Hand-over note, visit to a machining and welding customer

They need a floor-standing six-axis industrial robot arm. It will load lathes and milling machines on two shifts; the same arm, with a torch, will do arc welding. We plan 400 a year.

What it has to do:
- Carry 10 kg, with the load's centre up to 75 mm ahead of the tool face and 50 mm off its axis.
- Reach 1,600 mm from the base axis to the wrist centre.
- Turn at least 150° each way on its base.
- Speeds, base to tool, of at least 145, 130, 200, 220, 240 and 300°/s.
- Return to a point within ±0.1 mm, coming from the same side.

What it must fit:
- Floor plates with four M16 threads on a 314 mm square. The foot stays within 450 mm square; the cable connections may stick out behind, up to 500 mm from the base axis.
- Tools to ISO 9409-1-50-4-M6.
- A separate control cabinet, 380 V three-phase, 4.5 kW.
- Lifting gear that allows 220 kg.

Conditions:
- Coolant splash, swarf and weld spatter, but no jet washing.
- No cable loops round the base; pallets tear them off.
- If power fails, it holds its pose. After a month switched off it still knows where it is.
- If one of the three large axes overruns at full speed, it must be stopped. A small replaceable part may be lost, but no main part damaged.
- Grease in the three large axes is changed without taking a joint apart.

We have the usual robot builder's shop: turning, milling up to gantry size, grinding, sheet metal, welding, painting and assembly. Foundries, forges, gear cutters, moulders, extruders, rubber firms and drive suppliers are within a day's drive.

# The design

**What 10 kg at 1,600 mm asks of each joint**

The links set the reach: 170 + 680 + √(160² + 738²) = 1,605 mm. I allow 24 kg for the lower arm, 26 for the elbow, 14 for the forearm and 4 for the wrist, each with the drive parts it carries. Stretched out level, the shoulder (J2) carries

(24×0.34 + 26×0.70 + 14×1.2 + 4×1.5 + 10×1.65) × 9.81 ≈ 645 N m.

The base axis (J1) carries no weight but swings about 100 kg m². The load's centre lies 141 + 75 = 216 mm from the wrist centre.

| Axis | Steady need, N m | Rated / peak, N m | Motor and ratio |
|---|---|---|---|
| J1 | acceleration only | 630 / 1,900 | 1.5 kW, 110:1 |
| J2 | 645 | 740 / 2,200 | 1.5 kW, 121:1 |
| J3 | about 200 | 330 / 990 | 1 kW, 81:1 |
| J4 | 24 | 64 / 190 | 400 W, 73:1 |
| J5 | 24 | 29 / 56 | 200 W, 80:1 |
| J6 | 5 | 20 / 44 | 200 W, 50:1 |

J2 is the tight one: 7.2 N m × 121 × 0.85 = 740. J1 gets up to 163°/s in 2.84 rad/s ÷ (1,900/100) = 0.15 s.

**Choices that fix the layout**

| Question | Taken | Loses, and why |
|---|---|---|
| J1 drive | motor 100 mm off the axis, geared to a hollow reducer | Motor on the axis: the harness must go round a 390 mm drum, with 1.1 m of loose loop for 330° |
| Shoulder weight | motor alone | Spring balancer: 645 is within 740, so it only adds parts |
| Lower arm, elbow | aluminium | Iron, 2.6 times as dense: at equal walls these two castings, some 12 and 10 kg, would take J2 to about 820 N m |
| Base, turret | ductile iron | Aluminium bends over twice as far at equal walls, and J2 doesn't carry this weight |
| J4 drive | toothed belt | Spur pair at 139.5 mm centres: gears of 166 and 113 mm, in a box 102 mm high |
| Wrist motors | in the root of the fork | Behind the elbow: saves about 17 N m at J2, but needs long nested shafts through the forearm |

**Base and turret: turning with the cables inside**

A 25-tooth pinion drives a 75-tooth gear on the reducer's hollow input. The harness passes through a fixed tube of 42 mm bore. The reducer's own angular-contact bearings take the overturning moment. At the J2 peak with the arm upright, the shoulder is also pushed sideways with about 2,200/73 kg m² × 66 kg m = 2 kN, 515 mm up. That makes 3,200 N m at the floor, and two anchors share 3,200/0.314 = 10 kN. The reducer's bearings see about 3,000 N m. Catalogues allow this size some 2,450 in regular running and 4,900 briefly, so in daily work the controller holds J2 to three quarters of its peak, 1,650 N m, which puts about 2,250 on the bearings. With the weight of arm and load, 78 × 9.81 × 0.17 = 130 more, that is about 2,380, close to the 2,450 allowed, on estimated masses and without the turret's own weight, so J2's limit must be reworked from weighed parts, folded poses included.

The base's 8 mm deck rests on six ribs, which start between the reducer's screws. The turret is an open shell round the J2 motor. Water leaves through seven holes in its floor and five in the base.

**A one-sided arm**

The J2 and J3 reducers also have their own bearings, so the lower arm needs only one side. It runs outside the shoulder shell, then cranks inward to the elbow. Near the shoulder it is a box of about 138 × 116 mm with 8 mm walls. At 2,200 N m it sees 2.2×10⁶ × 69 / 10.3×10⁶ = 15 MPa. The corner at the hub is worse, an estimated 47 MPa, hence its 12 mm fillet.

**A wrist driven from both sides**

One belt drives J5 through a strain-wave unit on one fork leg. The other drives a cross shaft on the J5 axis, mitre gears and the J6 unit. At peak torque the belts pull about 52 and 66 N (56/80/0.7/0.0191 for J5). Bending J5 turns J6 by a fiftieth, which the controller corrects.

**End stops**

- J1: a turret lug meets a 40 × 20 mm buffer on a steel block. The block's 14 mm tongue bends in a crash and the block is replaced. It lies under the turret, whose screws come from below the base, so for that the arm must come off the floor and the turret off the base.
- J2: buffers 60 mm long, on a steel segment in the shell.
- J3: 50 × 45 mm buffers on elbow brackets.

**Pieces and processes**

At 400 a year, sand casting suits the hollow links: cores make rooms that a die couldn't release. It asks for 1.2° draft and 2.5 mm of stock on machined faces. Heavy places need risers or chills.

| Pieces | Material | Process |
|---|---|---|
| Base, turret | ductile iron | cored sand casting, milled |
| Lower arm, elbow housing, forearm, wrist body, rear box, rear cap, side covers | aluminium A356 | sand casting, milled |
| Collar, J5 and J6 adapters, bearing carrier, nose | aluminium 6061-T6 | turned, drilled |
| Pinion, centre gear | 16MnCr5 | turned, hobbed, case-hardened, ground |
| Wrist shafts, cable tubes | C45 | turned; running surfaces ground |
| Stop blocks | S355 | milled from bar |
| Motor plates, connector plate, belt cover, retainer | S235 | laser-cut |
| Arm covers, battery tray | aluminium 5052 | laser-cut, tray bent |
| Tool flange; guard | stainless 303; acetal | turned |
| Gaskets | NBR | die-cut |
| Battery board | FR4 | etched |

Motors, reducers, belts, pulleys, mitre gears, bearings, seals, buffers and connectors are bought. Motors and reducers alone weigh about 72 kg.

**Cables and position memory**

Two differently coded connectors sit on the rear box. The harness goes through the J1 tube, across to the hollow lower arm, into the elbow and through the J4 tube. J1 twists it 165°/0.56 m = 295° a metre, and J4 180°/0.58 m = 310°. The cable is rated for 360° a metre. The wrist's cables unplug behind the rear cap.

A cell on a sliding tray keeps the encoders' turn counts. A month at under 1 mA takes less than 0.72 Ah.

**Putting it together and servicing it**

1. The J1 reducer goes into the turret, and the turret onto the base. The J1 motor is lowered with its pinion.
2. The J2 drive and lower arm follow, then the elbow, built on the bench.
3. The forearm comes with its wrist complete; then the J4 belt and motor.
4. Last come the harness, rear box and covers.

J1 to J3 have grease inlets and outlets. Pins or marks set each axis's zero.

**Check against the brief**

| Target | Verdict |
|---|---|
| Reach 1,600 mm | met: 1,605 |
| 10 kg at the stated centre | met: J2 645 of 740 N m, J5 24 of 29, on estimated masses |
| Base turn ±150° | met: ±165° |
| Speeds | geared for 163, 148, 223, 250, 270 and 337°/s. J1 to J3 then run near 3,000 rpm, above their rated 1,990, and J5 at 3,600; torque there to be tested |
| ±0.1 mm | to be tested. J1 gear play is 0.24/75/36.75 × 1,821 = 0.16 mm at the load's centre when approached from the other side |
| Floor plate and tool face | met: M16 on 314 mm; ISO 9409-1-50-4-M6 |
| Foot 450 mm, connections 500 mm | met: 393 and 440, to the hoods' ends; the cabinet cables' bend behind them isn't shown and may need angled hoods |
| 220 kg | met on estimate: planning figure 170, but the pieces add up to nearer 195; weigh the first |
| 4.5 kW | to be tested: nameplates total 4.8 kW, though axes rarely peak together; the draw over a real cycle has to be worked out, and the controller must cap it |
| Holds pose | a brake in every motor, which acts through a belt on J4 to J6; J2's must hold 645/121 = 5.3 N m; to be tested |
| Month switched off | to be tested with the chosen cell |
| Splash, swarf and spatter | **missed** while cables lie bare; the seals are to be tested. The harness is exposed in the open turret, at the shoulder and at the elbow, and the J1 to J4 motor cables beside their motors. As 220 V runs in them, these lengths need a sleeve before release, one that withstands spatter, swarf and coolant and, in the turret, is loose enough for the cables to twist inside it; it makes them stiffer, so its life at the joints has to be tested. Its material, its bore and the way its ends are held have still to be worked out |
| No loops round the base | met: the harness rises inside the J1 tube and first comes out about 325 mm up, at the turret's side; the buyer must be asked whether pallet loads reach that high |
| Overrun | J1, which should lose only its block, and J2: to be tested. Changing the J1 block is slow, because the turret has to come off. **J3 missed:** a crash of about 28 kN may yield the elbow casting in spots, so it must be checked for cracks. Before release, each J3 buffer needs a replaceable crush piece that gives way before the casting yields, proved by a crash test. Its crushing force and length have still to be worked out. It may take some of J3's range, which must still allow the 1,600 mm reach. The model doesn't yet have these crush pieces or the cable sleeves named above |
| Grease change | met on J1 to J3; for J2 and J3 a cover of the lower arm comes off |
| 400 a year | not shown: the processes suit it, but machining and assembly hours have to be set against the shop's |
| Two shifts | not shown: the life of reducers, belts and bearings, and the lower arm's fatigue at 47 MPa, have to be worked out for the customer's cycle |
| Arc welding | not shown: a torch can bolt to the tool face, but its insulation, the wire feeder's place and weight, and the path accuracy are still to be settled |

The rear cap may hold small shrinkage voids. It carries no load, but the first castings should be cut open.

design.py (build123d, millimetres) builds the pieces and their assembly, and ends with product, the parts list, where each made piece names the folder of its shop programs. Its other words: bodies: what moves as one, the first standing still; joins: how the copies of a body hold; joints: a tree, each at 0 in the pose drawn; couples: gears, screws, belts and cables; cables: drawn only; order: each copy with the way it comes from, and how far; show: about six seconds of the product at work; stands: false if it is held, hung or bolted down; mounted: what a wall, door or bench holds; yearly: how many are made in a year; spec: the ratings, loads, sizes and flows of such a product; drives: what moves each axis; tools: tool points with their payload; unit: two parts of one bought reducer or screw; tolerances: datums, sizes and fits that matter, by piece. Part 1 of 5:

FILE: design.py
"""Six-axis industrial robot arm, 10 kg at 1,600 mm."""

import math
from functools import cache
from typing import NamedTuple

from build123d import *


# ---------------------------------------------------------------- axes and pose
SHOULDER_X, SHOULDER_Z = -170, 515
ARM_LENGTH, ELBOW_OFFSET, FOREARM_LENGTH, FLANGE_REACH = 680, 160, 738, 141
LEAN, DIP, BEND = 13.5, 7, 17  # lower arm back from upright, forearm below level, wrist below the forearm
J1_RANGE, J4_RANGE, J5_RANGE, J6_RANGE = 165, 180, 115, 360  # each way
J2_FORWARD, J2_BACK, J3_UP, J3_DOWN = 95, 70, 85, 75

ARM = Pos(SHOULDER_X, 0, SHOULDER_Z) * Rot(0, LEAN, 0)  # on J2, z up the lower arm
ELBOW = ARM * Pos(0, 0, ARM_LENGTH) * Rot(0, -LEAN - DIP, 0) * Pos(0, 0, ELBOW_OFFSET)  # on J4, the forearm toward -x
WRIST = ELBOW * Pos(-FOREARM_LENGTH, 0, 0) * Rot(0, -BEND, 0)  # at the wrist centre, the flange toward -x

# ---------------------------------------------------------------- shop sizes
STOCK = 2.5  # on cast faces that are machined
DRAFT = 1.2
LEAD_IN = 0.6  # chamfer at the mouth of each seat
EDGE = 0.5  # chamfer on turned edges
CUTTER_CORNER = 10  # radius that the mill leaves in a faced pocket
SNUG = 0.01  # a bearing's inner ring on its journal; each outer ring slides into an H7 seat
PRESS = 0.07  # a tube or ring in its bore
KEY_PLAY = 0.02  # of keys, flats and keyed shaft ends
RUN = 0.05  # play a side between the parts of a bought unit
PITCH = {3: 0.5, 4: 0.7, 5: 0.8, 6: 1, 8: 1.25, 10: 1.5, 12: 1.75}
TAP_DRILL = {3: 2.5, 4: 3.3, 5: 4.2, 6: 5, 8: 6.8, 10: 8.5, 12: 10.2}
CLEAR = {3: 3.4, 4: 4.5, 5: 5.5, 6: 6.6, 8: 9, 10: 11, 12: 13.5}
CAP_HEAD = {3: (5.5, 2.5), 4: (7, 3), 5: (8.5, 4), 6: (10, 5), 8: (13, 6), 10: (16, 8), 12: (18, 10)}  # ISO 4762 head and key
DRILL_POINT = 140


# ---------------------------------------------------------------- faces, patterns and machined features
def up(z, x=0, y=0):
    return Plane((x, y, z), (1, 0, 0), (0, 0, 1))


def down(z, x=0, y=0):
    return Plane((x, y, z), (1, 0, 0), (0, 0, -1))


def far(y, x=0, z=0):
    return Plane((x, y, z), (1, 0, 0), (0, 1, 0))


def near(y, x=0, z=0):
    return Plane((x, y, z), (1, 0, 0), (0, -1, 0))


def rear(x, y=0, z=0):
    return Plane((x, y, z), (0, 1, 0), (1, 0, 0))


def front(x, y=0, z=0):
    return Plane((x, y, z), (0, 1, 0), (-1, 0, 0))


def polar(radius, angle):
    return radius * math.cos(math.radians(angle)), radius * math.sin(math.radians(angle))


def slip(d):
    """A spigot that slides into a bore of d."""
    return d - (0.06 if d < 100 else 0.1)


def ring(count, circle, first=None):
    """Evenly spaced points on a bolt circle; they straddle the x axis unless the first angle is given."""
    return [polar(circle / 2, (180 / count if first is None else first) + 360 * k / count) for k in range(count)]


def corners(width, height):
    return [(a * width / 2, b * height / 2) for a, b in ((1, 1), (-1, 1), (-1, -1), (1, -1))]


class Holes(NamedTuple):
    """Like holes that enter a face. kind: drill and thread go through; tap, ream and spot are blind. sink: a counterbore's diameter and depth."""
    face: Plane
    points: list
    d: float
    depth: float
    kind: str = "drill"
    sink: tuple = ()
    rise: float = 0  # metal that may stand above the face

    def places(self, lift=0):
        return [self.face.location * Pos(x, y, lift) for x, y in self.points]

    def seats(self):
        return self.places(-self.sink[1] if self.sink else 0)

    def drilled(self):
        """Diameter and full-diameter depth of the drill."""
        if self.kind == "tap":
            return TAP_DRILL[self.d], self.depth + 2.5 * PITCH[self.d]
        if self.kind == "ream":
            return self.d - 0.2 if self.d < 13 else round(self.d) - 0.5, self.depth + 1.5
        return (TAP_DRILL[self.d] if self.kind == "thread" else self.d), self.depth

    def from_behind(self, wall):
        """The same holes, drilled from the other side of a wall."""
        face = Plane(self.face.origin - self.face.z_dir * wall, self.face.x_dir, -self.face.z_dir)
        return Holes(face, [(x, -y) for x, y in self.points], self.d, self.depth, self.kind)

    def spot_faces(self):
        return Holes(self.face, self.points, *self.sink, "spot")

    def threads(self):
        return [{"male": False, "d": self.d, "pitch": PITCH[self.d], "from": list(a.position), "to": list(b.position)}
                for a, b in zip(self.places(), self.places(-self.depth))]


class Seat(NamedTuple):
    """A stepped bore: (diameter, depth) from the face inward. rim: the diameter that is faced round it. cored: how many steps are cast."""
    face: Plane
    steps: list
    rim: float = 0
    cored: int = 9

    def stages(self):
        """Each step as (diameter, start, end, lead-in)."""
        starts = [0] + [depth for _, depth in self.steps]
        return [(d, start, end, LEAD_IN * (end - start > 2.5)) for (d, end), start in zip(self.steps, starts)]


class Facing(NamedTuple):
    """A milled flat, centred on its face."""
    face: Plane
    width: float
    height: float
    rise: float = 2 * STOCK


class Round(NamedTuple):
    """A turned shape along z: (diameter, z at which it ends) for the outside and for the bore, from start upward."""
    start: float
    outside: list
    bore: list = []
    edge: float = EDGE

    def points(self):
        def stair(steps):
            return [(d / 2, z) for (d, top), low in zip(steps, [self.start] + [s[1] for s in steps]) for z in (low, top)]

        plain = stair(self.outside) + stair(self.bore or [(0, self.outside[-1][1])])[::-1]
        out = []
        for a, b, c in zip(plain[-1:] + plain, plain, plain[1:] + plain[:1]):
            u, v = Vector(*b) - Vector(*a), Vector(*c) - Vector(*b)
            if b[0] and self.edge and u.cross(v).Z > 0:
                cut = min(self.edge, 0.4 * u.length, 0.4 * v.length)
                out += [tuple(Vector(*b) - u.normalized() * cut)[:2], tuple(Vector(*b) + v.normalized() * cut)[:2]]
            else:
                out.append(b)
        return out


def outline(points, on=Plane.XY):
    """A polygon on a plane; a third number rounds that corner."""
    area = sum(a[0] * b[1] - a[1] * b[0] for a, b in zip(points, points[1:] + points[:1]))
    with BuildSketch() as s:
        Polygon(*[p[:2] for p in (points if area > 0 else points[::-1])], align=None)
        for x, y, radius in (p for p in points if len(p) > 2):
            fillet(s.vertices().sort_by_distance((x, y, 0))[0], radius)
    return on * s.sketch


def prism(points, on, length, taper=0):
    with BuildPart() as p:
        extrude(outline(points, on), length, dir=on.z_dir, taper=taper)
    return p.part


def revolved(points, on=Plane.XY):
    with BuildPart() as p:
        revolve(outline(points, Plane.XZ), Axis.Z)
    return on.location * p.part


def rod(on, d, length):
    return Solid.make_cylinder(d / 2, length, on)


def turn(shape):
    revolve(outline(shape.points(), Plane.XZ), Axis.Z)


def drill(*groups):
    for g in groups:
        top, mouth = g.rise + 0.1, (g.sink or (g.d, 0))[0] / 2
        shape = [(0, top), (mouth, top)] + ([(mouth, -g.sink[1]), (g.d / 2, -g.sink[1])] if g.sink else []) + [(g.d / 2, -g.depth)]
        d, depth = g.drilled()
        if g.kind in ("tap", "ream"):
            shape += [(d / 2, -g.depth), (d / 2, -depth), (0, -depth - d / 2 / math.tan(math.radians(DRILL_POINT / 2)))]
        else:
            shape += [(0, -g.depth)]
        tool = revolved(shape)
        add([place * tool for place in g.places()], mode=Mode.SUBTRACT)


def bore(*seats):
    for s in seats:
        first = s.steps[0][0] / 2 + LEAD_IN
        shape = [(0, 2 * STOCK), (s.rim / 2 or first, 2 * STOCK)] + ([(s.rim / 2, 0)] if s.rim else [])
        for d, start, end, lead in s.stages():
            shape += ([(d / 2 + lead, -start)] if lead else []) + [(d / 2, -start - lead), (d / 2, -end)]
        add(revolved(shape + [(0, -end)], s.face), mode=Mode.SUBTRACT)


def core(*seats):
    """The cored holes that the seats are bored from."""
    for s in seats:
        shape, level = [(0, 2 * STOCK)], -2 * STOCK
        for k, (d, depth) in enumerate(s.steps[:s.cored]):
            floor = depth if k == len(s.steps) - 1 else depth - STOCK
            shape += [(d / 2 - STOCK, -level), (d / 2 - STOCK, -floor)]
            level = floor
        add(revolved(shape + [(0, -level)], s.face), mode=Mode.SUBTRACT)


def face_off(*flats):
    for f in flats:
        add(prism([(*c, CUTTER_CORNER) for c in corners(f.width, f.height)], f.face, f.rise), mode=Mode.SUBTRACT)


def witness_groove(z, start, end):
    """Runs out along y, in a face that looks up."""
    with BuildPart() as p:
        with BuildSketch(up(z, 0, (start + end) / 2)):
            SlotCenterToCenter(end - start, ZERO_MARK[0], rotation=90)
        extrude(amount=-ZERO_MARK[1])
    return p.part


# ---------------------------------------------------------------- bought drives
class Servo(NamedTuple):
    frame: float
    length: float
    cap: float  # length of the encoder cap
    flange: float
    pilot: float
    circle: float
    screw: int
    shaft: float
    shaft_length: float
    key: float
    plug: float
    plug_at: tuple = ()  # the sockets' mouths: from the rear end, and from the axis
    pilot_height: float = 3

    def bolts(self):
        return ring(4, self.circle)


class Reducer(NamedTuple):
    """Along z from the output face: the case's flange lies from flange[0] to flange[1]."""
    length: float
    output: float
    body: float
    outer: float
    flange: tuple
    case_bolts: list
    case_screw: int
    output_bolts: list
    output_screw: int
    ratio: float


J1_MOTOR = Servo(130, 168, 50, 12, 110, 145, 8, 22, 45, 6, 28, (31, 86), 6)
J2_MOTOR = Servo(146, 254, 62, 14, 130, 165, 10, 24, 50, 8, 32, (72, 104))  # IEC flange 165
J3_MOTOR = J2_MOTOR._replace(length=211)
J4_MOTOR = Servo(80, 118, 0, 8, 70, 90, 5, 19, 35, 6, 12)
WRIST_MOTOR = Servo(60, 104, 0, 7, 50, 70, 4, 11, 30, 4, 10)
MOTOR_CHAMFER = 5  # round the rear end of the large motors' frames
J1_MOTOR_ANGLE = 60
J1_REDUCER = Reducer(72, 176, 200, 250, (38, 60), ring(16, 233)[1:-1], 10, ring(9, 142), 12, 36.75)
J2_REDUCER = Reducer(80, 140, 160, 189, (34, 58), ring(16, 174), 8, ring(12, 112), 10, 121)
J3_REDUCER = Reducer(65, 112, 133, 159, (21, 43), ring(16, 146), 6, ring(10, 84), 8, 81)
WRIST_REDUCER = Reducer(37, 38, 63, 79, (27, 35), ring(8, 71), 4, ring(8, 23), 4, 0)  # strain wave size 17
WRIST_SPIGOT, WAVE_BORE, WAVE_FLAT = 48, 8, 3  # its rear spigot and its input's bore with a flat
WAVE_HUB, WAVE_HUB_START = 30, 31  # the wave generator's hub lies against its shaft's collar, and a set screw on the flat holds it there
J4_RATIO, J5_RATIO, J6_RATIO = 50, 80, 50
J4_UNIT_D, J4_UNIT_FLANGE, J4_UNIT_LENGTH, J4_UNIT_RING, J4_UNIT_SPIGOT = 142, 16, 46, 110, 80  # hollow strain wave size 32
J4_SHAFT, J4_SHAFT_BORE, J4_SHAFT_END = 45, 36, 84
J4_OUTPUT_BOLTS, J4_CASE_BOLTS = ring(12, 132), ring(8, 96)
INPUT_HUB, INPUT_SEAL = 40, (40, 55, 8)  # of the J2 and J3 input gears
PILOT_DEPTH = 4  # how far a reducer's output sits in its link
DOWEL, DOWEL_LENGTH = 8, 20
J1_DOWEL, J2_DOWEL, J3_DOWEL = [(52, 0)], [(40, 0)], [(27, 0)]
DOWEL_POSITION = 0.03  # the zone for the J1 and J2 pilots and their dowel holes, each pair cut in one set-up
WRIST_DOWEL, WRIST_DOWEL_LENGTH, WRIST_DOWELS = 4, 8, ring(2, 31, 0)  # in the outputs of J5 and J6: a round dowel, then a diamond pin
DIAMOND_HEAD, DIAMOND_LAND, DIAMOND_ANGLE = 3.97, 1, 60  # across the pin's two lands, their width, and the angle between the flats beside each
WRIST_PILOT = slip(WRIST_REDUCER.output) + 0.1  # leads each of these outputs onto its two pins
ZERO_PIN, SMALL_ZERO_PIN, ZERO_MARK = 8, 4, (1.6, 1)  # J1 to J3 and J4, J5 are pinned at zero; J6 has two witness grooves
SMALL_BEARING, GEAR_BEARING, WRIST_BEARING = (12, 24, 6), (60, 78, 10), (40, 62, 12)  # 6901-2RS, 6812, 6908-2RS
TUBE_SEAL, ROLL_SEAL, FLANGE_SEAL, SHAFT_SEAL = (48, 62, 7), (150, 170, 12), (45, 52, 4), (12, 19, 3)
CORD, GLAND_WIDTH, GLAND_DEPTH = 2, 2.6, 1.5  # O-rings and their grooves
PLUG, PLUG_LENGTH = 8, 8  # grease plugs
STUD_BUFFERS = {1: (40, 20, 8, 6), 3: (50, 45, 10, 15)}  # polyurethane stops of J1 and J3: diameter, height, the stud's thread and length
J1_OVERRUN, OVERRUN = 1, 1.5  # degrees from an axis's limit to its buffer
WASHERS = {10: (10.5, 18, 1.6), 8: (8.4, 15, 1.6), 4: (4.3, 8, 0.5)}  # ISO 7092, under the screws that clamp the lower arm and the wrist
SEAL_WASHER, LOCK_WASHER = (6.7, 11, 1), (5.3, 10, 1)
EARTH_SEAT = (24, 1.5)  # a bare spot for an earth lug, on each link that motor cables run through
LUG_SHEET, LUG_BARREL, LUG_ANGLE = 0.8, 4.4, 30
SADDLE, SMALL_SADDLE, SADDLE_SHEET, SADDLE_WIDTH = (33, 54), (18, 38), 1.5, 14  # harness clamps: the bundle, and the pitch of their screws
BUSH_WALL, BUSH_LIP, BUSH_LENGTH, BUSH_PRESS = 2, 3, 12, 0.1  # nylon bushes in the mouths of both cable tubes


class Tooth(NamedTuple):
    """The HTD profile. under: from the pitch diameter to a pulley's outside; groove and belt: depth and radius; tip: the lands' radius; back: the belt behind its teeth."""
    under: float
    groove: tuple
    tip: float
    belt: tuple
    back: float


HTD, GROOVE_FLARE = {3: Tooth(0.76, (1.28, 0.91), 0.26, (1.17, 0.87), 1.2), 5: Tooth(1.14, (2.2, 1.6), 0.48, (2.06, 1.49), 1.7)}, 8


class Pulley(NamedTuple):
    """A bought HTD pulley along z: a hub if it has one, one flange, teeth."""
    teeth: int
    pitch: float
    bore: float
    key: float
    hub: float
    hub_length: float
    flange: float
    rim: float
    width: float
    screw: int

    def outside(self):
        return self.teeth * self.pitch / math.pi - HTD[self.pitch].under

    def length(self):
        return self.hub_length + self.rim + self.width

    def set_hole(self):
        """In the hub, or else between two teeth."""
        d, z = (self.hub, self.hub_length / 2) if self.hub else (self.outside(), self.rim + self.width / 2)
        return Holes(far(d / 2, 0, z), [(0, 0)], self.screw, (d - self.bore) / 2 + 1, "thread")


KEY_RISE = {4: 1.5, 6: 2.5, 8: 3}  # DIN 6885: how far a key stands above its shaft
KEY_ROOM = 0.3
J4_DRIVER = Pulley(30, 5, J4_MOTOR.shaft, 6, 36, 10, 54, 2, 17, 5)
J4_PULLEY = Pulley(44, 5, J4_SHAFT, 6, 60, 10, 76, 2, 17, 5)
WRIST_PULLEY = Pulley(40, 3, WRIST_MOTOR.shaft, 4, 0, 0, 43, 1, 11, 3)
J4_BELT, J5_BELT, J6_BELT = 93, 153, 204  # teeth
J4_SPAN = 139.5
J5_SPAN, J6_SPAN = ((teeth - WRIST_PULLEY.teeth) * WRIST_PULLEY.pitch / 2 for teeth in (J5_BELT, J6_BELT))


def saddle_taps(face, size):
    """For a clamp whose bundle runs along the face's x axis."""
    return Holes(face, [(0, s * size[1] / 2) for s in (1, -1)], 5, 10, "tap")


# ---------------------------------------------------------------- base
IRON_WALL, WELL_WALL = 6, 5.5
DRUM_R, DRUM_TOP, DRUM_TAPER, DRUM_LIP = 193, 183, 1.8, 7
PLATE, PLATE_TOP, PLATE_CORNER, PLATE_BLEND = 356, 28, 22, 7
ANCHOR_PITCH, ANCHOR_D = 314, 18  # M16 anchors
FOOT, FOOT_PITCH, FOOT_RISE = 62, 290, 3
DECK_TOP, DECK, DECK_BOSS_R, DECK_UNDER, J1_FACE = 80, 8, 97, 64, 82
RIB_ANGLES, RIB_LOW, RIB_FOOT = (40, 80, 160), 44, 8  # to each side of the harness, between the reducer's screws; their lower edge, and where they meet the plate
RIB_START, RIB_KNEES, RIB_BLEND = 40, (85, 160), 40  # each rib grows out of the deck's boss, runs level, and sweeps down the wall
STOP_R, STOP_FACE, STOP_Z, STOP_BOSS = 160, 112, 158, 32  # the J1 stop: its radius, its seat, the height of its buffers, the bosses under it
STOP_FOOT, STOP_TONGUE, STOP_ROOT = (100, 22), 14, 3  # a crash at full speed bends the tongue, and the block is replaced
STOP_BOLTS = [(-4, y) for y in (-36, 36)]
J1_ZERO, J1_ZERO_TOP, J1_ZERO_BOSS = polar(STOP_R, -30), 136, 20
OUTLET_R, OUTLET_ANGLE, OUTLET_Z, OUTLET_BOSS = 35, 120, 50, (20, 22)  # old grease leaves the first reducer through a tube to a plug in the drum
BOX_FRONT, BOX_REAR, BOX_HALF, BOX_LOW, BOX_TOP = 198, 296, 80, 14, 156
BOX_MID = (BOX_LOW + BOX_TOP) / 2
HARNESS_Z, GROMMET_BORE, GROMMET_HOLE, GROMMET_BARB = 48, 36, 43, 0.8  # the way from the box into the base
SADDLE_X, SADDLE_Z = 122, 45  # the harness clamp under the deck
TUBE_D, TUBE_BORE, TUBE_COLLAR, TUBE_COLLAR_HEIGHT, TUBE_TOP = 48, 42, 58, 4, 210
BOX_BOLTS = corners(110, 92)

BASE_FEET = [Facing(down(0, x, y), FOOT + 14, FOOT + 14) for x, y in corners(FOOT_PITCH, FOOT_PITCH)]
BASE_REAR = Facing(rear(BOX_FRONT, 0, BOX_MID - 5), 2 * BOX_HALF + 24, BOX_TOP + 24, 3 * STOCK)
BASE_SEAT = Seat(up(J1_FACE + PILOT_DEPTH), [
    (J1_REDUCER.output, PILOT_DEPTH), (TUBE_COLLAR, PILOT_DEPTH + TUBE_COLLAR_HEIGHT),
    (TUBE_D + 2 * GLAND_WIDTH, PILOT_DEPTH + TUBE_COLLAR_HEIGHT + GLAND_DEPTH), (TUBE_D, J1_FACE + PILOT_DEPTH - DECK_UNDER + 1)], 2 * DECK_BOSS_R + 8, 0)
BASE_PORT = Seat(rear(BOX_FRONT, 0, HARNESS_Z), [(GROMMET_HOLE, 16)], cored=0)
ANCHOR_HOLES = Holes(up(PLATE_TOP), corners(ANCHOR_PITCH, ANCHOR_PITCH), ANCHOR_D, PLATE_TOP + STOCK + 1)
BASE_DOWELS = Holes(down(0), [(ANCHOR_PITCH / 2 + 6, y) for y in (-128, 128)], 12, 16, "ream")
J1_OUTPUT_HOLES = Holes(down(DECK_UNDER), J1_REDUCER.output_bolts, CLEAR[12], J1_FACE - DECK_UNDER + 1, sink=(20, 2))
J1_DOWEL_HOLE = Holes(up(J1_FACE), J1_DOWEL, DOWEL, DOWEL_LENGTH / 2, "ream")
STOP_SPOTS = Holes(up(STOP_FACE + STOCK, STOP_R), STOP_BOLTS, STOP_BOSS + 2, STOCK, "spot")
J1_STOP_TAPS = Holes(up(STOP_FACE, STOP_R), STOP_BOLTS, 12, 24, "tap")
J1_BLOCK_HOLES = Holes(up(STOP_FOOT[1]), STOP_BOLTS, CLEAR[12], STOP_FOOT[1] + 1, sink=(20, 13))
J1_BUFFER_TAP = Holes(far(STOP_TONGUE / 2, 0, STOP_Z - STOP_FACE), [(0, 0)], STUD_BUFFERS[1][2], STOP_TONGUE + 1, "thread")
BASE_ZERO_HOLE = Holes(up(J1_ZERO_TOP), [J1_ZERO], ZERO_PIN, 12, "ream")
DECK_OUTLET = Holes(down(DECK_UNDER), [polar(OUTLET_R, -OUTLET_ANGLE)], PLUG, J1_FACE - DECK_UNDER + 1, "thread")
DRUM_OUTLET = Holes(Plane((*polar(DRUM_R + 1, OUTLET_ANGLE), OUTLET_Z), (0, 0, 1), (*polar(1, OUTLET_ANGLE), 0)), [(0, 0)], PLUG, OUTLET_BOSS[1] + 1, "thread", rise=1)
DECK_DRAINS = Holes(up(DECK_TOP), [polar(140, a) for a in (60, 120, 180, 240, 300)], 6.6, DECK + 1)
SADDLE_TAPS = saddle_taps(down(SADDLE_Z, SADDLE_X), SADDLE)
BOX_TAPS = Holes(rear(BOX_FRONT, 0, BOX_MID), BOX_BOLTS, 6, 12, "tap")

# ---------------------------------------------------------------- rear box, connectors, battery
ALU_WALL = 6
BOX_CORNER, BOX_FLANGE = 5, 12
TOWER_FRONT, TOWER_REAR, TOWER_HALF, TOWER_TOP, TOWER_LIP = 228, 272, 76, 224, 9
TOWER_X = (TOWER_FRONT + TOWER_REAR) / 2
PLATE_SHEET, LID_SHEET, TRAY_SHEET = 4.76, 3.04, 1.52
PANEL_BOLTS = [(-72, -63), (72, -63), (14, 63), (-14, 63)]
HOOD_Y, HOOD_Z, HOOD_WIDTH, HOOD_HEIGHT, HOOD_LENGTH, HOOD_NOSE = 53, 98, 52, 108, 114, 24
INSERT_WINDOW, HOOD_BOLTS = (35, 82), corners(32, 103)  # cut-out and holes of a size 16B bulkhead housing
HOUSING_HEIGHT, HOUSING_LENGTH, HOUSING_FLANGE, HOUSING_GASKET = 114, 28, 5, 1
HOUSING_SEAT = PLATE_SHEET + 0.8 * HOUSING_GASKET  # as the screws squeeze the gasket
INSERT_DEPTH = 8
TRAY_Z, TRAY_WIDTH, TRAY_LENGTH, TRAY_HEIGHT, TRAY_BEND = 165, 28, 136, 52, 1.6
TRAY_TAIL, TAIL_WINDOW, TAIL_WINDOW_Z = 35, (12, 9), 12  # the upturned end rides under the upper runners, and the leads pass through it
RUNNER, TRAY_TRAVEL = (5, 6), 90  # cast ledges below and above the tray, and how far it comes out to its stop screw
TRAY_WINDOW, TRAY_WINDOW_Z, TRAY_FRONT = (32, 38), 183, 42
BOARD, BOARD_SHEET, BOARD_Y, STANDOFF = (26, 122), 1.6, 4, 6
BOARD_BOLTS = corners(19, 114)
HOLDER_Y, HOLDER_PEG = -12, 2.64  # the cell holder's plus lead, and the holes for its pegs
PLUG_Y, PLUG_PITCH = -50.5, 2.5  # the board's socket, JST XH
HOLDER_PEGS = [(-6, HOLDER_Y + 2.75), (6, HOLDER_Y + 49.25)]

BOX_JOINT = Facing(front(BOX_FRONT, 0, BOX_MID), 2 * BOX_HALF + 20, BOX_TOP - BOX_LOW + 20)
BOX_MOUTH = Facing(rear(BOX_REAR, 0, BOX_MID), 2 * BOX_HALF + 20, BOX_TOP - BOX_LOW + 20)
BOX_PORT = Seat(front(BOX_FRONT, 0, HARNESS_Z), [(GROMMET_HOLE, ALU_WALL + 4)])
BOX_HOLES = Holes(rear(BOX_FRONT + ALU_WALL + 2, 0, BOX_MID), BOX_BOLTS, CLEAR[6], ALU_WALL + 3, sink=(12, 1))
EARTH_PAD, EARTH_PAD_HEIGHT, EARTH_AT = 14, 5, (0, 22)  # two pads under the earth bar, faced and left bare
EARTH_BAR, EARTH_WAYS, EARTH_PITCH, EARTH_BAR_BOLTS = (100, 9, 6.5), 12, 6, [(-44, 0), (44, 0)]
EARTH_STUD, EARTH_NUT = (5, 16), (8, 4.7)  # on the connector plate, whose paint is masked round it
BOX_EARTH = Holes(BOX_HOLES.face.offset(EARTH_PAD_HEIGHT), [(y, EARTH_AT[1]) for y, _ in EARTH_BAR_BOLTS], 5, BOX_HOLES.depth + EARTH_PAD_HEIGHT, "thread", (EARTH_PAD + 2, STOCK))
PANEL_TAPS = Holes(rear(BOX_REAR, 0, BOX_MID), PANEL_BOLTS, 5, 11, "tap")
TRAY_Y = TOWER_HALF - 2
TRAY_SEAT = Facing(far(TRAY_Y, TOWER_X, BOX_TOP + 42), 84, 80, 3)
TRAY_TAPS = Holes(far(TRAY_Y, TOWER_X, TRAY_Z + TRAY_HEIGHT - 7), [(-8, 0), (8, 0)], 4, 8, "tap")
TRAY_STOP_TAP = Holes(rear(TOWER_REAR + 1, TRAY_Y - TRAY_LENGTH + TRAY_TRAVEL + 3.5, TRAY_Z + TRAY_TAIL - 5), [(0, 0)], 4, 8, "thread", (8, 1))

# ---------------------------------------------------------------- turret
TURRET_LOW, TURRET_FLOOR, DISC_TOP, TURRET_CHAMFER = 186, 8, 232, 4
CHEEK_Y, CHEEK_INNER, CHEEK_TOP, CHEEK_KNEE, CHEEK_TAIL, CHEEK_BLEND = -168, -115, 414, 70, 264, 62
FAR_CHEEK_TOP, FAR_CHEEK_KNEE, CHEEK_SLOPE = 424, 80, 49
SHELL_R, SHELL_FAR_R, SHELL_FAR = 116, 121, 147
FRONT_SLOPE, FRONT_KNEE, FRONT_FOOT, BACK_X, HOOD_FAR, HOOD_ROUND = 19, 345, (-176, 200), -74, 122, 40
HOOD_CROWN = [(BACK_X, 596, 14), (-108, 624, 40), (-160, 630)]
HOOD_PLANS = {  # z: the hood's outline (x, y), from its far side round the front to the cheek
    200: [(0, 186), (-158, 98), (-186, 0), (-178, -54), (-155, -103), (-119, -143), (0, -186)],
    270: [(0, 220), (-184, 114), (-222, 10), (-206, -55), (-170, -107), (-126, -152), (0, -200)],
    340: [(0, 250), (-225, 135), (-262, 20), (-236, -46), (-182, -104), (-128, -151), (0, -205)],
    410: [(0, 270), (-265, 155), (-296, 28), (-260, -41), (-190, -97), (-128, -148), (0, -210)],
    490: [(0, 270), (-305, 170), (-328, 30), (-279, -42), (-200, -82), (-128, -134), (0, -210)],
    570: [(0, 270), (-320, 170), (-340, 30), (-281, -44), (-200, -58), (-128, -96), (0, -185)],
    650: [(0, 270), (-320, 170), (-340, 30), (-281, -41), (-200, -38), (-128, -46), (0, -150)]}
POCKET_R = 109
POCKET = [(-273, 480), (-220, 330, 50), (-168, 313, 70), (-118, 320, 40), (-84, 450, 200), (-82, 590, 12), (-112, 617, 36)]  # (x, z)
EAR = [(-128, 600), (-128, 629), (-20, 629, 4), (-20, 602, 4), (-46, 574, 20), (-56, 520), (BACK_X - 2, 490), (BACK_X - 2, 585)]
EAR_Y, EAR_WIDTH, EAR_HOLE_X = (-100, 120), 22, -38
MARK_LUG, MARK_LUG_WIDTH = [(-18, 110), (-18, 157, 5), (40, 160, 90), (100, 110), (80, 80)], 22  # (x, z) from the shoulder axis
J2_ZERO_R, J3_ZERO_R = 156, 98
LEDGE, LEDGE_TOP, LEDGE_EDGE, LEDGE_DEPTH = (-198, -148), 276, 10, 44
PAD, PAD_Z, PAD_FACE, PAD_BOLTS = (160, 96), 315, -173, corners(124, 56)
WINDOW, WINDOW_Y, WINDOW_Z = (136, 42), -2, 252
DRAIN, DRAIN_Z, DRAIN_CORNER = (-204, -136, -52, 2), 296, 14  # the cable way in the pocket's floor: x from, x to, y from, y to
WINDOW_BEAD, WEB_Y, WEB_TOP = (14, 8), (82, -72), 300  # a bead inside the window, and webs from the hood's front wall to its back wall
BACK_PORT, BACK_PORT_D = (-30, 258), 56  # (y, z): the J2 cables' way through the back wall
J1_MOTOR_Z, J1_CENTRES, GEAR_ROOM_R, GEAR_ROOF, HUB_R = 204, 100, 82, 180, 128
J1_SEAT_Z = J1_FACE + J1_REDUCER.flange[1]
J1_MOTOR_AT = Plane((*polar(J1_CENTRES, J1_MOTOR_ANGLE), J1_MOTOR_Z), (*polar(1, J1_MOTOR_ANGLE), 0), (0, 0, 1))
J1_CASE_AT = Plane((0, 0, J1_FACE), J1_MOTOR_AT.x_dir, (0, 0, 1))
J2_MOTOR_Y, J2_OUTPUT_Y, MOTOR_WALL = 8, 116, 18
J2_SEAT_Y = J2_OUTPUT_Y - J2_REDUCER.flange[1]
J1_LUG_LOW, J1_LUG_ROOT, J1_LUG_CORNER, J1_LUG_BLEND = 141, 32, 4, 6
LUG_HAUNCH, LUG_HAUNCH_WIDTH = (24, 22), 48  # reach and height of the wedge that leads the front wall into the lug under the floor
J2_STOP_ANGLE, J2_STOP_Y, J2_STOP_RING, J2_BLOCK_HEIGHT = -11, 92, (84, 111.5), 44  # a steel block in the shell, and a lug on the lower arm's hub
J2_BUFFER, J2_BUFFER_R, J2_BUFFER_ANGLE = (24, 42, 60), 95.5, 45.5  # across, high, long; its middle, from the block's middle
J2_BUFFER_BOLTS, J2_BUFFER_FLOOR = [(0, -10), (0, 10)], 8
J2_STOP_BOLTS, J2_PAD_ANGLE, J2_PAD_CUT = [polar(104, a) for a in (-15, -5, 5, 15)], 22, (93.6, 112.6)
J2_STOP_AT = Plane((SHOULDER_X, J2_STOP_Y, SHOULDER_Z), (polar(1, J2_STOP_ANGLE)[0], 0, polar(1, J2_STOP_ANGLE)[1]), (0, 1, 0))
TURRET_PORT = (-45, 325)  # where the harness leaves for the lower arm
PORT_Y = 194
CLAMP_BOSS = (14, 10)  # on the hood's back wall, which carries a clamp for the arm's cables and one for the turret's own
ARM_CLAMP_TAPS = saddle_taps(rear(BACK_X + CLAMP_BOSS[1], 98, 357), SADDLE)
TURRET_CLAMP_TAPS = saddle_taps(Plane((BACK_X + CLAMP_BOSS[1], -62, 335), (0, 0, 1), (1, 0, 0)), SMALL_SADDLE)
FLOOR_BOSS_TOP = 206  # keeps the earth point out of the wet, and guides the zeroing pin


def buffer_end(side, angle, z=0):
    """Where a J2 buffer, whose middle stands at this angle to one side of the x axis, ends toward that axis."""
    return Plane(Rot(0, 0, side * angle) * Plane((J2_BUFFER_R, -side * J2_BUFFER[2] / 2, z), (1, 0, 0), (0, side, 0)).location)


J1_SEAT = Seat(down(J1_SEAT_Z), [(J1_REDUCER.body, 13)], 2 * HUB_R + 6)
GEAR_BEARING_SEAT = Seat(down(GEAR_ROOF), [(GEAR_BEARING[1], GEAR_BEARING[2]), (73, 11), (TUBE_SEAL[1], 20), (TUBE_D + 4, 28)])
J1_CASE_TAPS = Holes(Plane((0, 0, J1_SEAT_Z), J1_MOTOR_AT.x_dir, (0, 0, -1)), J1_REDUCER.case_bolts, 10, 21, "tap")
J1_MOTOR_SEAT = Seat(J1_MOTOR_AT, [(J1_MOTOR.pilot + 2 * GLAND_WIDTH, GLAND_DEPTH), (J1_MOTOR.pilot, J1_MOTOR.pilot_height + 1), (60, J1_MOTOR_Z - J1_SEAT_Z - 13)], 0, 0)
J1_MOTOR_FLAT = Facing(J1_MOTOR_AT, J1_MOTOR.frame + 2, J1_MOTOR.frame + 2)
J1_MOTOR_TAPS = Holes(J1_MOTOR_AT, J1_MOTOR.bolts(), 8, 15, "tap")
J1_PLUG_HOLES = Holes(up(J1_MOTOR_Z - 4), [polar(64, a) for a in (-50, -110)], PLUG, J1_MOTOR_Z - 2 - GEAR_ROOF, "thread")
J2_ROOM_Y, J2_ROOM = J2_MOTOR_Y + MOTOR_WALL, 140  # the grease room behind the reducer stays inside the motor's bolt circle
J2_SEAT = Seat(far(J2_SEAT_Y, SHOULDER_X, SHOULDER_Z), [
    (J2_REDUCER.body, J2_REDUCER.length - J2_REDUCER.flange[1] + 1), (J2_ROOM, J2_SEAT_Y - J2_ROOM_Y),
    (INPUT_SEAL[1], J2_SEAT_Y - J2_ROOM_Y + MOTOR_WALL / 2), (INPUT_HUB + 4, J2_SEAT_Y - J2_MOTOR_Y + 4)], J2_REDUCER.outer + 3)
J2_CASE_TAPS = Holes(J2_SEAT.face, J2_REDUCER.case_bolts, 8, 18, "tap")
J2_MOTOR_SEAT = Seat(near(J2_MOTOR_Y, SHOULDER_X, SHOULDER_Z), [(J2_MOTOR.pilot, J2_MOTOR.pilot_height + 2)], 0, 0)
J2_MOTOR_FLAT = Facing(J2_MOTOR_SEAT.face, J2_MOTOR.frame + 2, J2_MOTOR.frame + 2)
J2_MOTOR_TAPS = Holes(J2_MOTOR_SEAT.face, J2_MOTOR.bolts(), 10, 18.5, "tap")
J2_PLUG_HOLES = [Holes(Plane((SHOULDER_X + x, J2_ROOM_Y + 4.5, SHOULDER_Z + z), (0, 1, 0), (x, 0, z)), [(0, 0)], PLUG, SHELL_R - J2_ROOM / 2 + 2, "thread", rise=3)
                 for x, z in (polar(SHELL_R, a) for a in (0, -22.5))]
PAD_FLAT = Facing(near(PAD_FACE, 0, PAD_Z), PAD[0] + 16, PAD[1] + 16)
PAD_TAPS = Holes(PAD_FLAT.face, PAD_BOLTS, 10, 14, "tap")
TURRET_EARTH = Holes(up(FLOOR_BOSS_TOP), [(105, -40)], 5, 10, "tap", EARTH_SEAT)
TURRET_ZERO_HOLE = Holes(up(FLOOR_BOSS_TOP), [J1_ZERO], ZERO_PIN, FLOOR_BOSS_TOP - TURRET_LOW + 1, "ream")
TURRET_DRAINS = Holes(up(TURRET_LOW + TURRET_FLOOR), [polar(150, a) for a in (0, -75, 105, 135, 160, -160, -135)], 8.5, TURRET_FLOOR + 1)  # into the base's well, which has drains too
J2_STOP_TAPS = Holes(J2_STOP_AT, J2_STOP_BOLTS, 10, 18.5, "tap")
J2_BLOCK_HOLES = Holes(up(J2_BLOCK_HEIGHT), J2_STOP_BOLTS, CLEAR[10], J2_BLOCK_HEIGHT + 1)
J2_BUFFER_TAPS = [Holes(buffer_end(s, J2_BUFFER_ANGLE, J2_BLOCK_HEIGHT / 2), J2_BUFFER_BOLTS, 5, 10, "tap") for s in (1, -1)]
EAR_TAPS = Holes(up(EAR[2][1]), [(EAR_HOLE_X, y + EAR_WIDTH / 2) for y in EAR_Y], 10, 18, "tap")

# ---------------------------------------------------------------- J1 gears
MODULE, PINION_TEETH, GEAR_TEETH, BACKLASH, PRESSURE_ANGLE = 2, 25, 75, 0.12, 20
GEAR_Z, GEAR_WIDTH, PINION_WIDTH = 159, 18, 20
SLEEVE_D, SLEEVE_BORE, SLEEVE_PILOT, GEAR_BOLTS = 96, 52, 3, ring(6, 80)
PINION = Round(0, [(MODULE * (PINION_TEETH + 2), PINION_WIDTH), (40, 38)], [(J1_MOTOR.shaft, 38)])
PINION_SET = Holes(far(20, 0, 30), [(0, 0)], 6, 10.5, "thread")
CENTRE_GEAR = Round(0, [(MODULE * (GEAR_TEETH + 2), GEAR_WIDTH), (65, GEAR_ROOF - GEAR_Z), (GEAR_BEARING[0] + SNUG, GEAR_ROOF - GEAR_Z + GEAR_BEARING[2])],
                    [(SLEEVE_D, SLEEVE_PILOT), (SLEEVE_BORE, GEAR_ROOF - GEAR_Z + GEAR_BEARING[2])])
GEAR_HOLES = Holes(up(GEAR_WIDTH), GEAR_BOLTS, CLEAR[6], GEAR_WIDTH - SLEEVE_PILOT + 1, sink=(11, 7))
J1_TUBE = Round(DECK_UNDER - J1_FACE, [(TUBE_D + PRESS, -TUBE_COLLAR_HEIGHT), (TUBE_COLLAR - 0.2, 0), (TUBE_D, TUBE_TOP - J1_FACE)], [(TUBE_BORE, TUBE_TOP - J1_FACE)], 0.8)

# ---------------------------------------------------------------- lower arm
ARM_WALL, ARM_HALF, ARM_EDGE = 8, 69, 10
ARM_ROOT = 12  # radius of the cast fillet where the beam leaves the shoulder's hub
ARM_INNER = [(164, 20), (164, 440, 250), (146, 526, 80), (114, 566, 12), (83, 576, 10), (83, ARM_LENGTH)]  # (y, z)
ARM_OUTER = [(162, ARM_LENGTH), (164, 640, 60), (264, 492, 120), (280, 200, 400), (298, 62, 14), (246, 20)]
ARM_ROOM = [(172, 30), (172, 441, 250), (154, 530, 80), (122, 574, 20), (97, 600, 10), (97, 660), (154, 660), (156, 637, 60), (256, 489, 112), (272, 200, 400), (287, 70), (230, 30)]
HUB_INNER, HUB_KNEE, HUB_OUTER, HUB_CROWN, HUB_BOSS, HUB_MOUTH = 150, 170, 250, 82, 80, 66
HORN_SIDE = [(200, 90), (288, 90), (290, 62), (200, -40)]  # (y, z): the wall round the shoulder's cover runs on past the flanks and out into the hub
HORN_PLAN = [(0, -50), (87, -50), (87, 42, 10), (ARM_HALF, 64, 30), (ARM_HALF, 100), (0, 100)]  # (x, z): flat cheeks, blended into the flanks
TOP_R, TOP_INNER, TOP_OUTER, TOP_BOSS, TOP_MOUTH = 71, 83, 170, 62, 52
HUB_WEB, HUB_FLANGE = 20, 16  # under the screws of both hubs, and from the shoulder's boss out to its rim
ZERO_PAD, ZERO_PAD_R, ZERO_PAD_TOP = 156, 138, 170
J3_OUTPUT_Y = 73
J2_LUG_Y, J2_LUG_R = 96, 110
J2_LUG_ANGLE = J2_STOP_ANGLE + 180 - (J2_FORWARD - J2_BACK) / 2  # opposite the block when the arm is in the middle of its range
J2_LUG_GAP = 180 - (J2_FORWARD + J2_BACK) / 2 - OVERRUN - J2_BUFFER_ANGLE  # from the lug's middle to that of the buffer it meets
J3_STOP_LEVER, J3_STOP_Y, J3_STOP_WALL = 78, 110, 14  # where the elbow's buffers meet the arm's flanks, which are thicker there
HUB_COVER_BOLTS, TOP_COVER_BOLTS = ring(6, 148), ring(6, 122)

J2_HUB_SEAT = Seat(near(J2_OUTPUT_Y - PILOT_DEPTH), [(J2_REDUCER.output, PILOT_DEPTH)], 2 * HUB_BOSS + 6, 0)
J3_HUB_SEAT = Seat(near(J3_OUTPUT_Y - PILOT_DEPTH, 0, ARM_LENGTH), [(J3_REDUCER.output, PILOT_DEPTH)], 2 * TOP_BOSS + 6, 0)
J2_OUTPUT_HOLES = Holes(far(J2_OUTPUT_Y + HUB_WEB), J2_REDUCER.output_bolts, CLEAR[10], HUB_WEB + 1, sink=(WASHERS[10][1] + 1, 2))
J3_OUTPUT_HOLES = Holes(far(J3_OUTPUT_Y + HUB_WEB, 0, ARM_LENGTH), J3_REDUCER.output_bolts, CLEAR[8], HUB_WEB + 1, sink=(WASHERS[8][1] + 1, 2))
ARM_PLUG_HOLES = [Holes(h.face, [(0, 0)], PLUG, HUB_WEB + 1, "thread") for h in (J2_OUTPUT_HOLES, J3_OUTPUT_HOLES)]  # grease outlets: a drain hose is screwed in for a change
ARM_DOWEL_HOLES = [Holes(near(J2_OUTPUT_Y), J2_DOWEL, DOWEL, DOWEL_LENGTH / 2, "ream"), Holes(near(J3_OUTPUT_Y, 0, ARM_LENGTH), J3_DOWEL, DOWEL, DOWEL_LENGTH / 2, "ream")]
HUB_COVER_SEAT = Seat(far(HUB_OUTER), [(2 * HUB_MOUTH, 18)], 2 * HUB_CROWN + 4)
TOP_COVER_SEAT = Seat(far(TOP_OUTER, 0, ARM_LENGTH), [(2 * TOP_MOUTH, 18)], 2 * TOP_R + 4)
HUB_COVER_TAPS = Holes(HUB_COVER_SEAT.face, HUB_COVER_BOLTS, 5, 10, "tap")
TOP_COVER_TAPS = Holes(TOP_COVER_SEAT.face, TOP_COVER_BOLTS, 5, 10, "tap")
ARM_EARTH = Holes(J2_OUTPUT_HOLES.face, [(-28, 0)], 5, 10, "tap", EARTH_SEAT)
ZERO_HOLES = [Holes(near(y, 0, z), [(0, 0)], ZERO_PIN, 6, "ream", rise=1) for y, z in ((ZERO_PAD, J2_ZERO_R), (TOP_INNER, ARM_LENGTH - J3_ZERO_R))]

# ---------------------------------------------------------------- elbow
BARREL_R, BARREL_FRONT, BARREL_REAR, BARREL_WALL = 93, -153, 112, 7
FLAT_Y, FLAT_HALF = -90, 55
BELT_BOX_Y, BELT_BOX_HALF, BELT_BOX_EDGE, BELT_BOX_BLEND, J4_MOTOR_X = -184, 51, 6, 24, -94
J4_PLATE, J4_PLATE_SHEET, J4_PLATE_BOLTS = (88, 2 * BELT_BOX_HALF), 6.35, corners(48, 89.6)  # slides to tension the belt
J4_BOX_X, J4_BOX_WALL, J4_BOX_OPENING = J4_MOTOR_X - J4_PLATE_SHEET, 9, 66
BELT_WINDOW, BELT_COVER, BELT_COVER_SHEET, BELT_COVER_BOLTS = (32, 52), (46, 80), 1.9, [(0, -33), (0, 33)]  # under the box: the belt is laid on and felt through it
BELT_COVER_AT, BELT_CORNER = down(-BELT_BOX_HALF - 0.5, -127, -130), 6
SIDE_BOX = [(-90, -48, 5), (40, -48, 5), (40, 62, 10), (17, 85, 10), (-90, 85, 5)]  # (x, z)
SIDE_BOX_Y, SIDE_PORT = 111, (-5, -8)
BOSS_X, BOSS_Y, BOSS_TOP, BOSS_D = (-103, 75), 38, 98, 20
J3_MOTOR_Y, J3_PLATE_R, J3_PLATE, J3_BOSS_R = -45, 93, 18, 80
J3_SEAT_Y = J3_OUTPUT_Y - J3_REDUCER.flange[1]
GUSSET, GUSSET_POCKET = [(-144, -84), (-76, -190), (-60, -84)], [(-128, -92, 5), (-80, -167, 5), (-66, -92)]  # (x, z)
GUSSET_Y, GUSSET_WEB = (14, 28), 6
BRACKET, BRACKET_SEAT, BRACKET_RIB = [(50, 0), (136, 0), (136, 16), (86, 70), (50, 70)], 16, 8  # under each J3 buffer: (y, height)
RING_RIBS, RING_RIB, RING_BORE, RING_CENTRE = (-48, 30), 8, 132, (-6, 8)  # inside the barrel, they lead the buffers' blows into the J3 boss

J3_ZERO_LUG, J3_ZERO_WIDTH = [(6, 76), (40, 107, 6), (78, 107, 3), (78, 87), (38, 87), (29, 76)], 18  # (y, radius)
J4_PORT, J3_PORT, SMALL_GROMMET, J3_GROMMET = (56, 0), (78, 0), (25, 19), (34, 26)  # each grommet's hole and bore; the motor's plugs pass the hole
SOCKET_WEB, SOCKET_WEB_X, SOCKETS = (68, 28, 8), 38, [(17, 46), (-17, 46)]  # width, lower edge, thickness: the wrist's cables unplug behind the cap
SOCKET_FLANGE, SOCKET_BODY, SOCKET_THREAD, SOCKET_BOLTS = (29, 3), (19.8, 18), (23, 20), ring(4, 32)  # circular connectors of size 20
WRIST_PLUG, PLUG_OVERLAP = (26, 54), 10
COLLAR_FRONT, COLLAR_FLOOR, COLLAR_SPIGOT, COLLAR_END = -217, -165, 130, -141
J4_OUTPUT_X = -197
J4_CASE_X = J4_OUTPUT_X + J4_UNIT_LENGTH
COLLAR_BOLTS, CAP_BOLTS = ring(12, 156), ring(6, 168, 0)
CAP_LENGTH, CAP_TOP_R, CAP_EDGE, CAP_LUG, CAP_NOTCH = 38, 88, 10, 12, 11.1
CAP_SPIGOT, CAP_SPIGOT_LENGTH = 148, 4

ELBOW_FRONT = Facing(front(BARREL_FRONT, -46), 300, 2 * BARREL_R + 24)
COLLAR_SEAT = Seat(front(BARREL_FRONT), [(COLLAR_SPIGOT, 18)])
COLLAR_TAPS = Holes(COLLAR_SEAT.face, COLLAR_BOLTS, 6, 17, "thread")
CAP_SEAT = Seat(rear(BARREL_REAR), [(CAP_SPIGOT, 16)], 2 * BARREL_R + 30)
CAP_TAPS = Holes(CAP_SEAT.face, CAP_BOLTS, 5, 10, "tap")
J4_BOX_FLAT = Facing(rear(J4_BOX_X, FLAT_Y - 8 - 52), 104, 126)
J4_BOX_TAPS = Holes(rear(J4_BOX_X, -J4_SPAN), J4_PLATE_BOLTS, 5, 9, "tap")
J3_SEAT = Seat(far(J3_SEAT_Y, 0, -ELBOW_OFFSET), [(J3_REDUCER.body, 24)], J3_REDUCER.outer + 3)
J3_SEAL_SEAT = Seat(far(J3_MOTOR_Y + MOTOR_WALL, 0, -ELBOW_OFFSET), [(INPUT_SEAL[1], 9), (INPUT_HUB + 4, MOTOR_WALL + 4)])
J3_CASE_TAPS = Holes(J3_SEAT.face, J3_REDUCER.case_bolts, 6, 15, "tap")
J3_MOTOR_SEAT = Seat(near(J3_MOTOR_Y, 0, -ELBOW_OFFSET), [(J3_MOTOR.pilot, J3_MOTOR.pilot_height + 2)], 0, 0)
J3_MOTOR_FLAT = Facing(near(J3_MOTOR_Y, 0, -ELBOW_OFFSET - 13), 2 * J3_PLATE_R + 10, 174)
J3_MOTOR_TAPS = Holes(J3_MOTOR_SEAT.face, J3_MOTOR.bolts(), 10, 19, "tap")
J3_ROOM_R = J3_REDUCER.body / 2 - STOCK - 1  # the cast grease room
J3_PLUG_HOLES = [Holes(Plane((x, -8, z - ELBOW_OFFSET), (0, 1, 0), (x, 0, z)), [(0, 0)], PLUG, J3_BOSS_R - J3_ROOM_R + 4, "thread", rise=3)
                 for x, z in (polar(J3_BOSS_R, a) for a in (-22.5, -67.5))]
J3_BUFFER_TAPS = [Holes(Plane(Pos(0, 0, -ELBOW_OFFSET) * Rot(0, -s * (limit + OVERRUN), 0) * Plane((s * (ARM_HALF + STUD_BUFFERS[3][1]), J3_STOP_Y, -J3_STOP_LEVER), (0, 1, 0), (-s, 0, 0)).location),
                        [(0, 0)], STUD_BUFFERS[3][2], BRACKET_SEAT + 1, "thread") for s, limit in ((1, J3_UP), (-1, J3_DOWN))]
ELBOW_ZERO_HOLE = Holes(far(J3_ZERO_LUG[2][0], 0, -ELBOW_OFFSET - J3_ZERO_R), [(0, 0)], ZERO_PIN, 54, "ream")
BELT_COVER_FLAT = Facing(BELT_COVER_AT, BELT_COVER[0] + 8, BELT_COVER[1] + 8, 4 * STOCK)
BELT_COVER_TAPS = Holes(BELT_COVER_AT, BELT_COVER_BOLTS, 4, BARREL_WALL + 1.5, "thread")
SOCKET_HOLES = Holes(rear(SOCKET_WEB_X), SOCKETS, 20, SOCKET_WEB[2] + 1)
SOCKET_TAPS = Holes(SOCKET_HOLES.face, [(y + a, z + b) for y, z in SOCKETS for a, b in SOCKET_BOLTS], 3, SOCKET_WEB[2] + 1, "thread")
ELBOW_EARTH = Holes(far(SIDE_BOX_Y), [(-66, -5)], 5, 9, "tap", EARTH_SEAT)
BOSS_TAPS = Holes(up(BOSS_TOP), [(x, y) for x in BOSS_X for y in (-BOSS_Y, BOSS_Y)], 8, 12, "tap")

COLLAR = Round(COLLAR_FRONT, [(2 * BARREL_R, BARREL_FRONT), (slip(COLLAR_SPIGOT), COLLAR_END)],
               [(ROLL_SEAL[1], COLLAR_FRONT + ROLL_SEAL[2] + 1), (167.5, COLLAR_FLOOR), (J4_UNIT_RING + 6, J4_CASE_X), (J4_UNIT_SPIGOT, COLLAR_END)], 1)
COLLAR_HOLES = Holes(down(COLLAR_FLOOR), COLLAR_BOLTS, CLEAR[6], BARREL_FRONT - COLLAR_FLOOR + 1)
J4_CASE_HOLES = Holes(up(COLLAR_END), J4_CASE_BOLTS, CLEAR[6], COLLAR_END - J4_CASE_X + 1)
J4_ZERO_R = 89
COLLAR_ZERO_HOLE = Holes(down(COLLAR_FRONT), [(J4_ZERO_R, 0)], SMALL_ZERO_PIN, 8, "ream")
CAP_HOLES = Holes(up(CAP_LUG), CAP_BOLTS, CLEAR[5], CAP_LUG + 1)
J4_TUBE_X, J4_TUBE_D, J4_TUBE_BORE = -224, 32, 26
J4_TUBE = Round(-18, [(J4_TUBE_D + PRESS, 0), (34, 4), (J4_TUBE_D, 120)], [(J4_TUBE_BORE, 120)], 0.8)
J4_BELT_X = -130  # the front edge of both pulleys' teeth

# ---------------------------------------------------------------- forearm
ROOT_R, ROOT_FRONT, ROOT_REAR = 87, -240, -219
NECK_R, NECK_RIB, NECK_WING = 42, 7, 9
FORK_REAR, FORK_HALF, FORK_SIDE, FORK_CORNER, FORK_RIM = -378, 56, 73, 38, 9.5
FORK_GAP, FORK_DECK, FORK_SEAT = 50, 60, 58
THROAT = [(90, 58), (70, 25)]  # (x from J5, z): room for the wrist's swing
COVER_FACE, COVER_BEVEL, COVER_SKIRT, COVER_WALL, GASKET = 104, 15, 7, 4, 0.5
COVER_SCREW_INSET, COVER_SCREW_X = 5.5, (86, 218)  # from J5
GASKET_GAP = 0.8 * GASKET  # as the screws squeeze it
GASKET_OUTER, GASKET_INNER = 0.2, 11  # in from the fork's outline
FORK_LENGTH = FOREARM_LENGTH + FORK_REAR
COVER_BOLTS = [(x, z * (FORK_HALF - COVER_SCREW_INSET)) for x in COVER_SCREW_X for z in (1, -1)] + [(COVER_SCREW_INSET - FORK_HALF, 0), (FORK_LENGTH - COVER_SCREW_INSET, 0)]
MOTOR_PLATE, MOTOR_PLATE_SHEET, MOTOR_PLATE_BOLTS, SLOT_TRAVEL = (104, 70), 4.76, corners(88, 52), 5
MOTOR_WINDOW = [(-35, -33, 5), (35, -33, 5), (35, 44, 5), (-35, 44, 5)]
MOTOR_SEAT = 68  # the pads under both motor plates
HAND_WINDOWS, HAND_WINDOW = [(305, 1), (153, -1)], (74, 78)  # (x from J5, side): opposite the plugs of each motor
ROOT_LUG = (14, 94)  # width and reach of the lug for the J4 zeroing pin
J5_ZERO_R = 50
RETAINER, RETAINER_BORE, RETAINER_SHEET, RETAINER_BOLTS = 84, 57, 1.9, ring(4, 74)
BELT_Y = 86.5  # the inner edge of the wrist pulleys' teeth
J5_MOTOR_AT = near(MOTOR_SEAT, J5_SPAN - FOREARM_LENGTH)
J6_MOTOR_AT = far(-MOTOR_SEAT, J6_SPAN - FOREARM_LENGTH)

ROLL_SEAT = Seat(rear(J4_OUTPUT_X + 3), [(J4_UNIT_D, 3)], ROLL_SEAL[0] + 10, 0)
ROLL_ROOM = 112
J4_TUBE_SEAT = Seat(rear(J4_TUBE_X), [(J4_TUBE_D, J4_TUBE_X - ROOT_FRONT + 5)], 44)
J4_OUTPUT_TAPS = Holes(rear(J4_OUTPUT_X), J4_OUTPUT_BOLTS, 5, 11, "tap")
FORK_FACES = [Facing(side(s * FORK_SIDE, FORK_REAR - (FORK_LENGTH + FORK_HALF) / 2), FORK_LENGTH + FORK_HALF + 12, 2 * FORK_HALF + 20) for side, s in ((far, 1), (near, -1))]
COVER_TAPS = [Holes(side(s * FORK_SIDE, -FOREARM_LENGTH), COVER_BOLTS, 4, 9, "tap") for side, s in ((far, 1), (near, -1))]
PLATE_FLATS = [Facing(side(s * MOTOR_SEAT, span - FOREARM_LENGTH), MOTOR_PLATE[0] + 12, MOTOR_PLATE[1] + 8) for side, s, span in ((far, 1, J5_SPAN), (near, -1, J6_SPAN))]
PLATE_TAPS = [Holes(f.face, MOTOR_PLATE_BOLTS, 4, 9, "tap") for f in PLATE_FLATS]
J5_SEAT = Seat(far(FORK_SEAT, -FOREARM_LENGTH), [(WRIST_REDUCER.body, FORK_SEAT - FORK_GAP + 1)], WRIST_REDUCER.outer + 5)
J5_CASE_TAPS = Holes(J5_SEAT.face, WRIST_REDUCER.case_bolts, 4, FORK_SEAT - FORK_GAP + 1, "thread")
BEARING_SEAT = Seat(near(-FORK_GAP - WRIST_BEARING[2], -FOREARM_LENGTH), [(WRIST_BEARING[1], WRIST_BEARING[2] + 1)], RETAINER + 3)
RETAINER_TAPS = Holes(BEARING_SEAT.face, RETAINER_BOLTS, 4, WRIST_BEARING[2] + 1, "thread")
FOREARM_EARTH = Holes(far(FORK_DECK, -FOREARM_LENGTH), [(243, 0)], 5, FORK_DECK - FORK_GAP, "thread", EARTH_SEAT)
FORK_CLAMP_TAPS = saddle_taps(far(-23, -408), SMALL_SADDLE)
ROOT_ZERO_HOLE = Holes(rear(ROOT_REAR), [(J4_ZERO_R, 0)], SMALL_ZERO_PIN, ROOT_REAR - ROOT_FRONT, "ream")
FORK_ZERO_HOLE = Holes(far(FORK_DECK, J5_ZERO_R - FOREARM_LENGTH), [(0, 0)], SMALL_ZERO_PIN, FORK_DECK - FORK_GAP + 1, "ream")
COVER_HEIGHT = COVER_FACE - FORK_SIDE - GASKET
COVER_JOINT = Facing(down(0, (FORK_LENGTH - FORK_HALF) / 2), FORK_LENGTH + FORK_HALF + 12, 2 * FORK_HALF + 20)
COVER_HOLES = Holes(up(COVER_HEIGHT), COVER_BOLTS, CLEAR[4], COVER_HEIGHT + 1, sink=(8, COVER_HEIGHT - 12))

# ---------------------------------------------------------------- wrist
WRIST_SIDE, WRIST_HALF, WRIST_FRONT, WRIST_TAIL, WRIST_EDGE = 48, 50, -94.5, 64, 5
J5_OUTPUT_Y = FORK_SEAT - WRIST_REDUCER.flange[0]
J5_WEB, ADAPTER_FLANGE, ADAPTER_BOSS, WRIST_RING = 8, 6, 34, 53  # WRIST_RING: the bore of the O-rings at the adapters
J6_OUTPUT = 122  # from the wrist centre
J6_SEAT_X = J6_OUTPUT - WRIST_REDUCER.flange[1] - ADAPTER_FLANGE
CARRIER_SEAT, CARRIER_FLANGE, CARRIER_SPIGOT, CARRIER_END, CARRIER_BOLTS = 40, 60, 38, 66, ring(6, 50)
CARRIER_WALL, CARRIER_BOSS = 12, 3  # the wall under the carrier, and a boss in the gear room that keeps its screw holes blind
MITRE_MODULE, MITRE_TEETH, MITRE_BACK, MITRE_TOE, MITRE_HUB, SHIM = 1.5, 20, 28, 10.5, 24, 2
BEARING_START = MITRE_BACK + SHIM
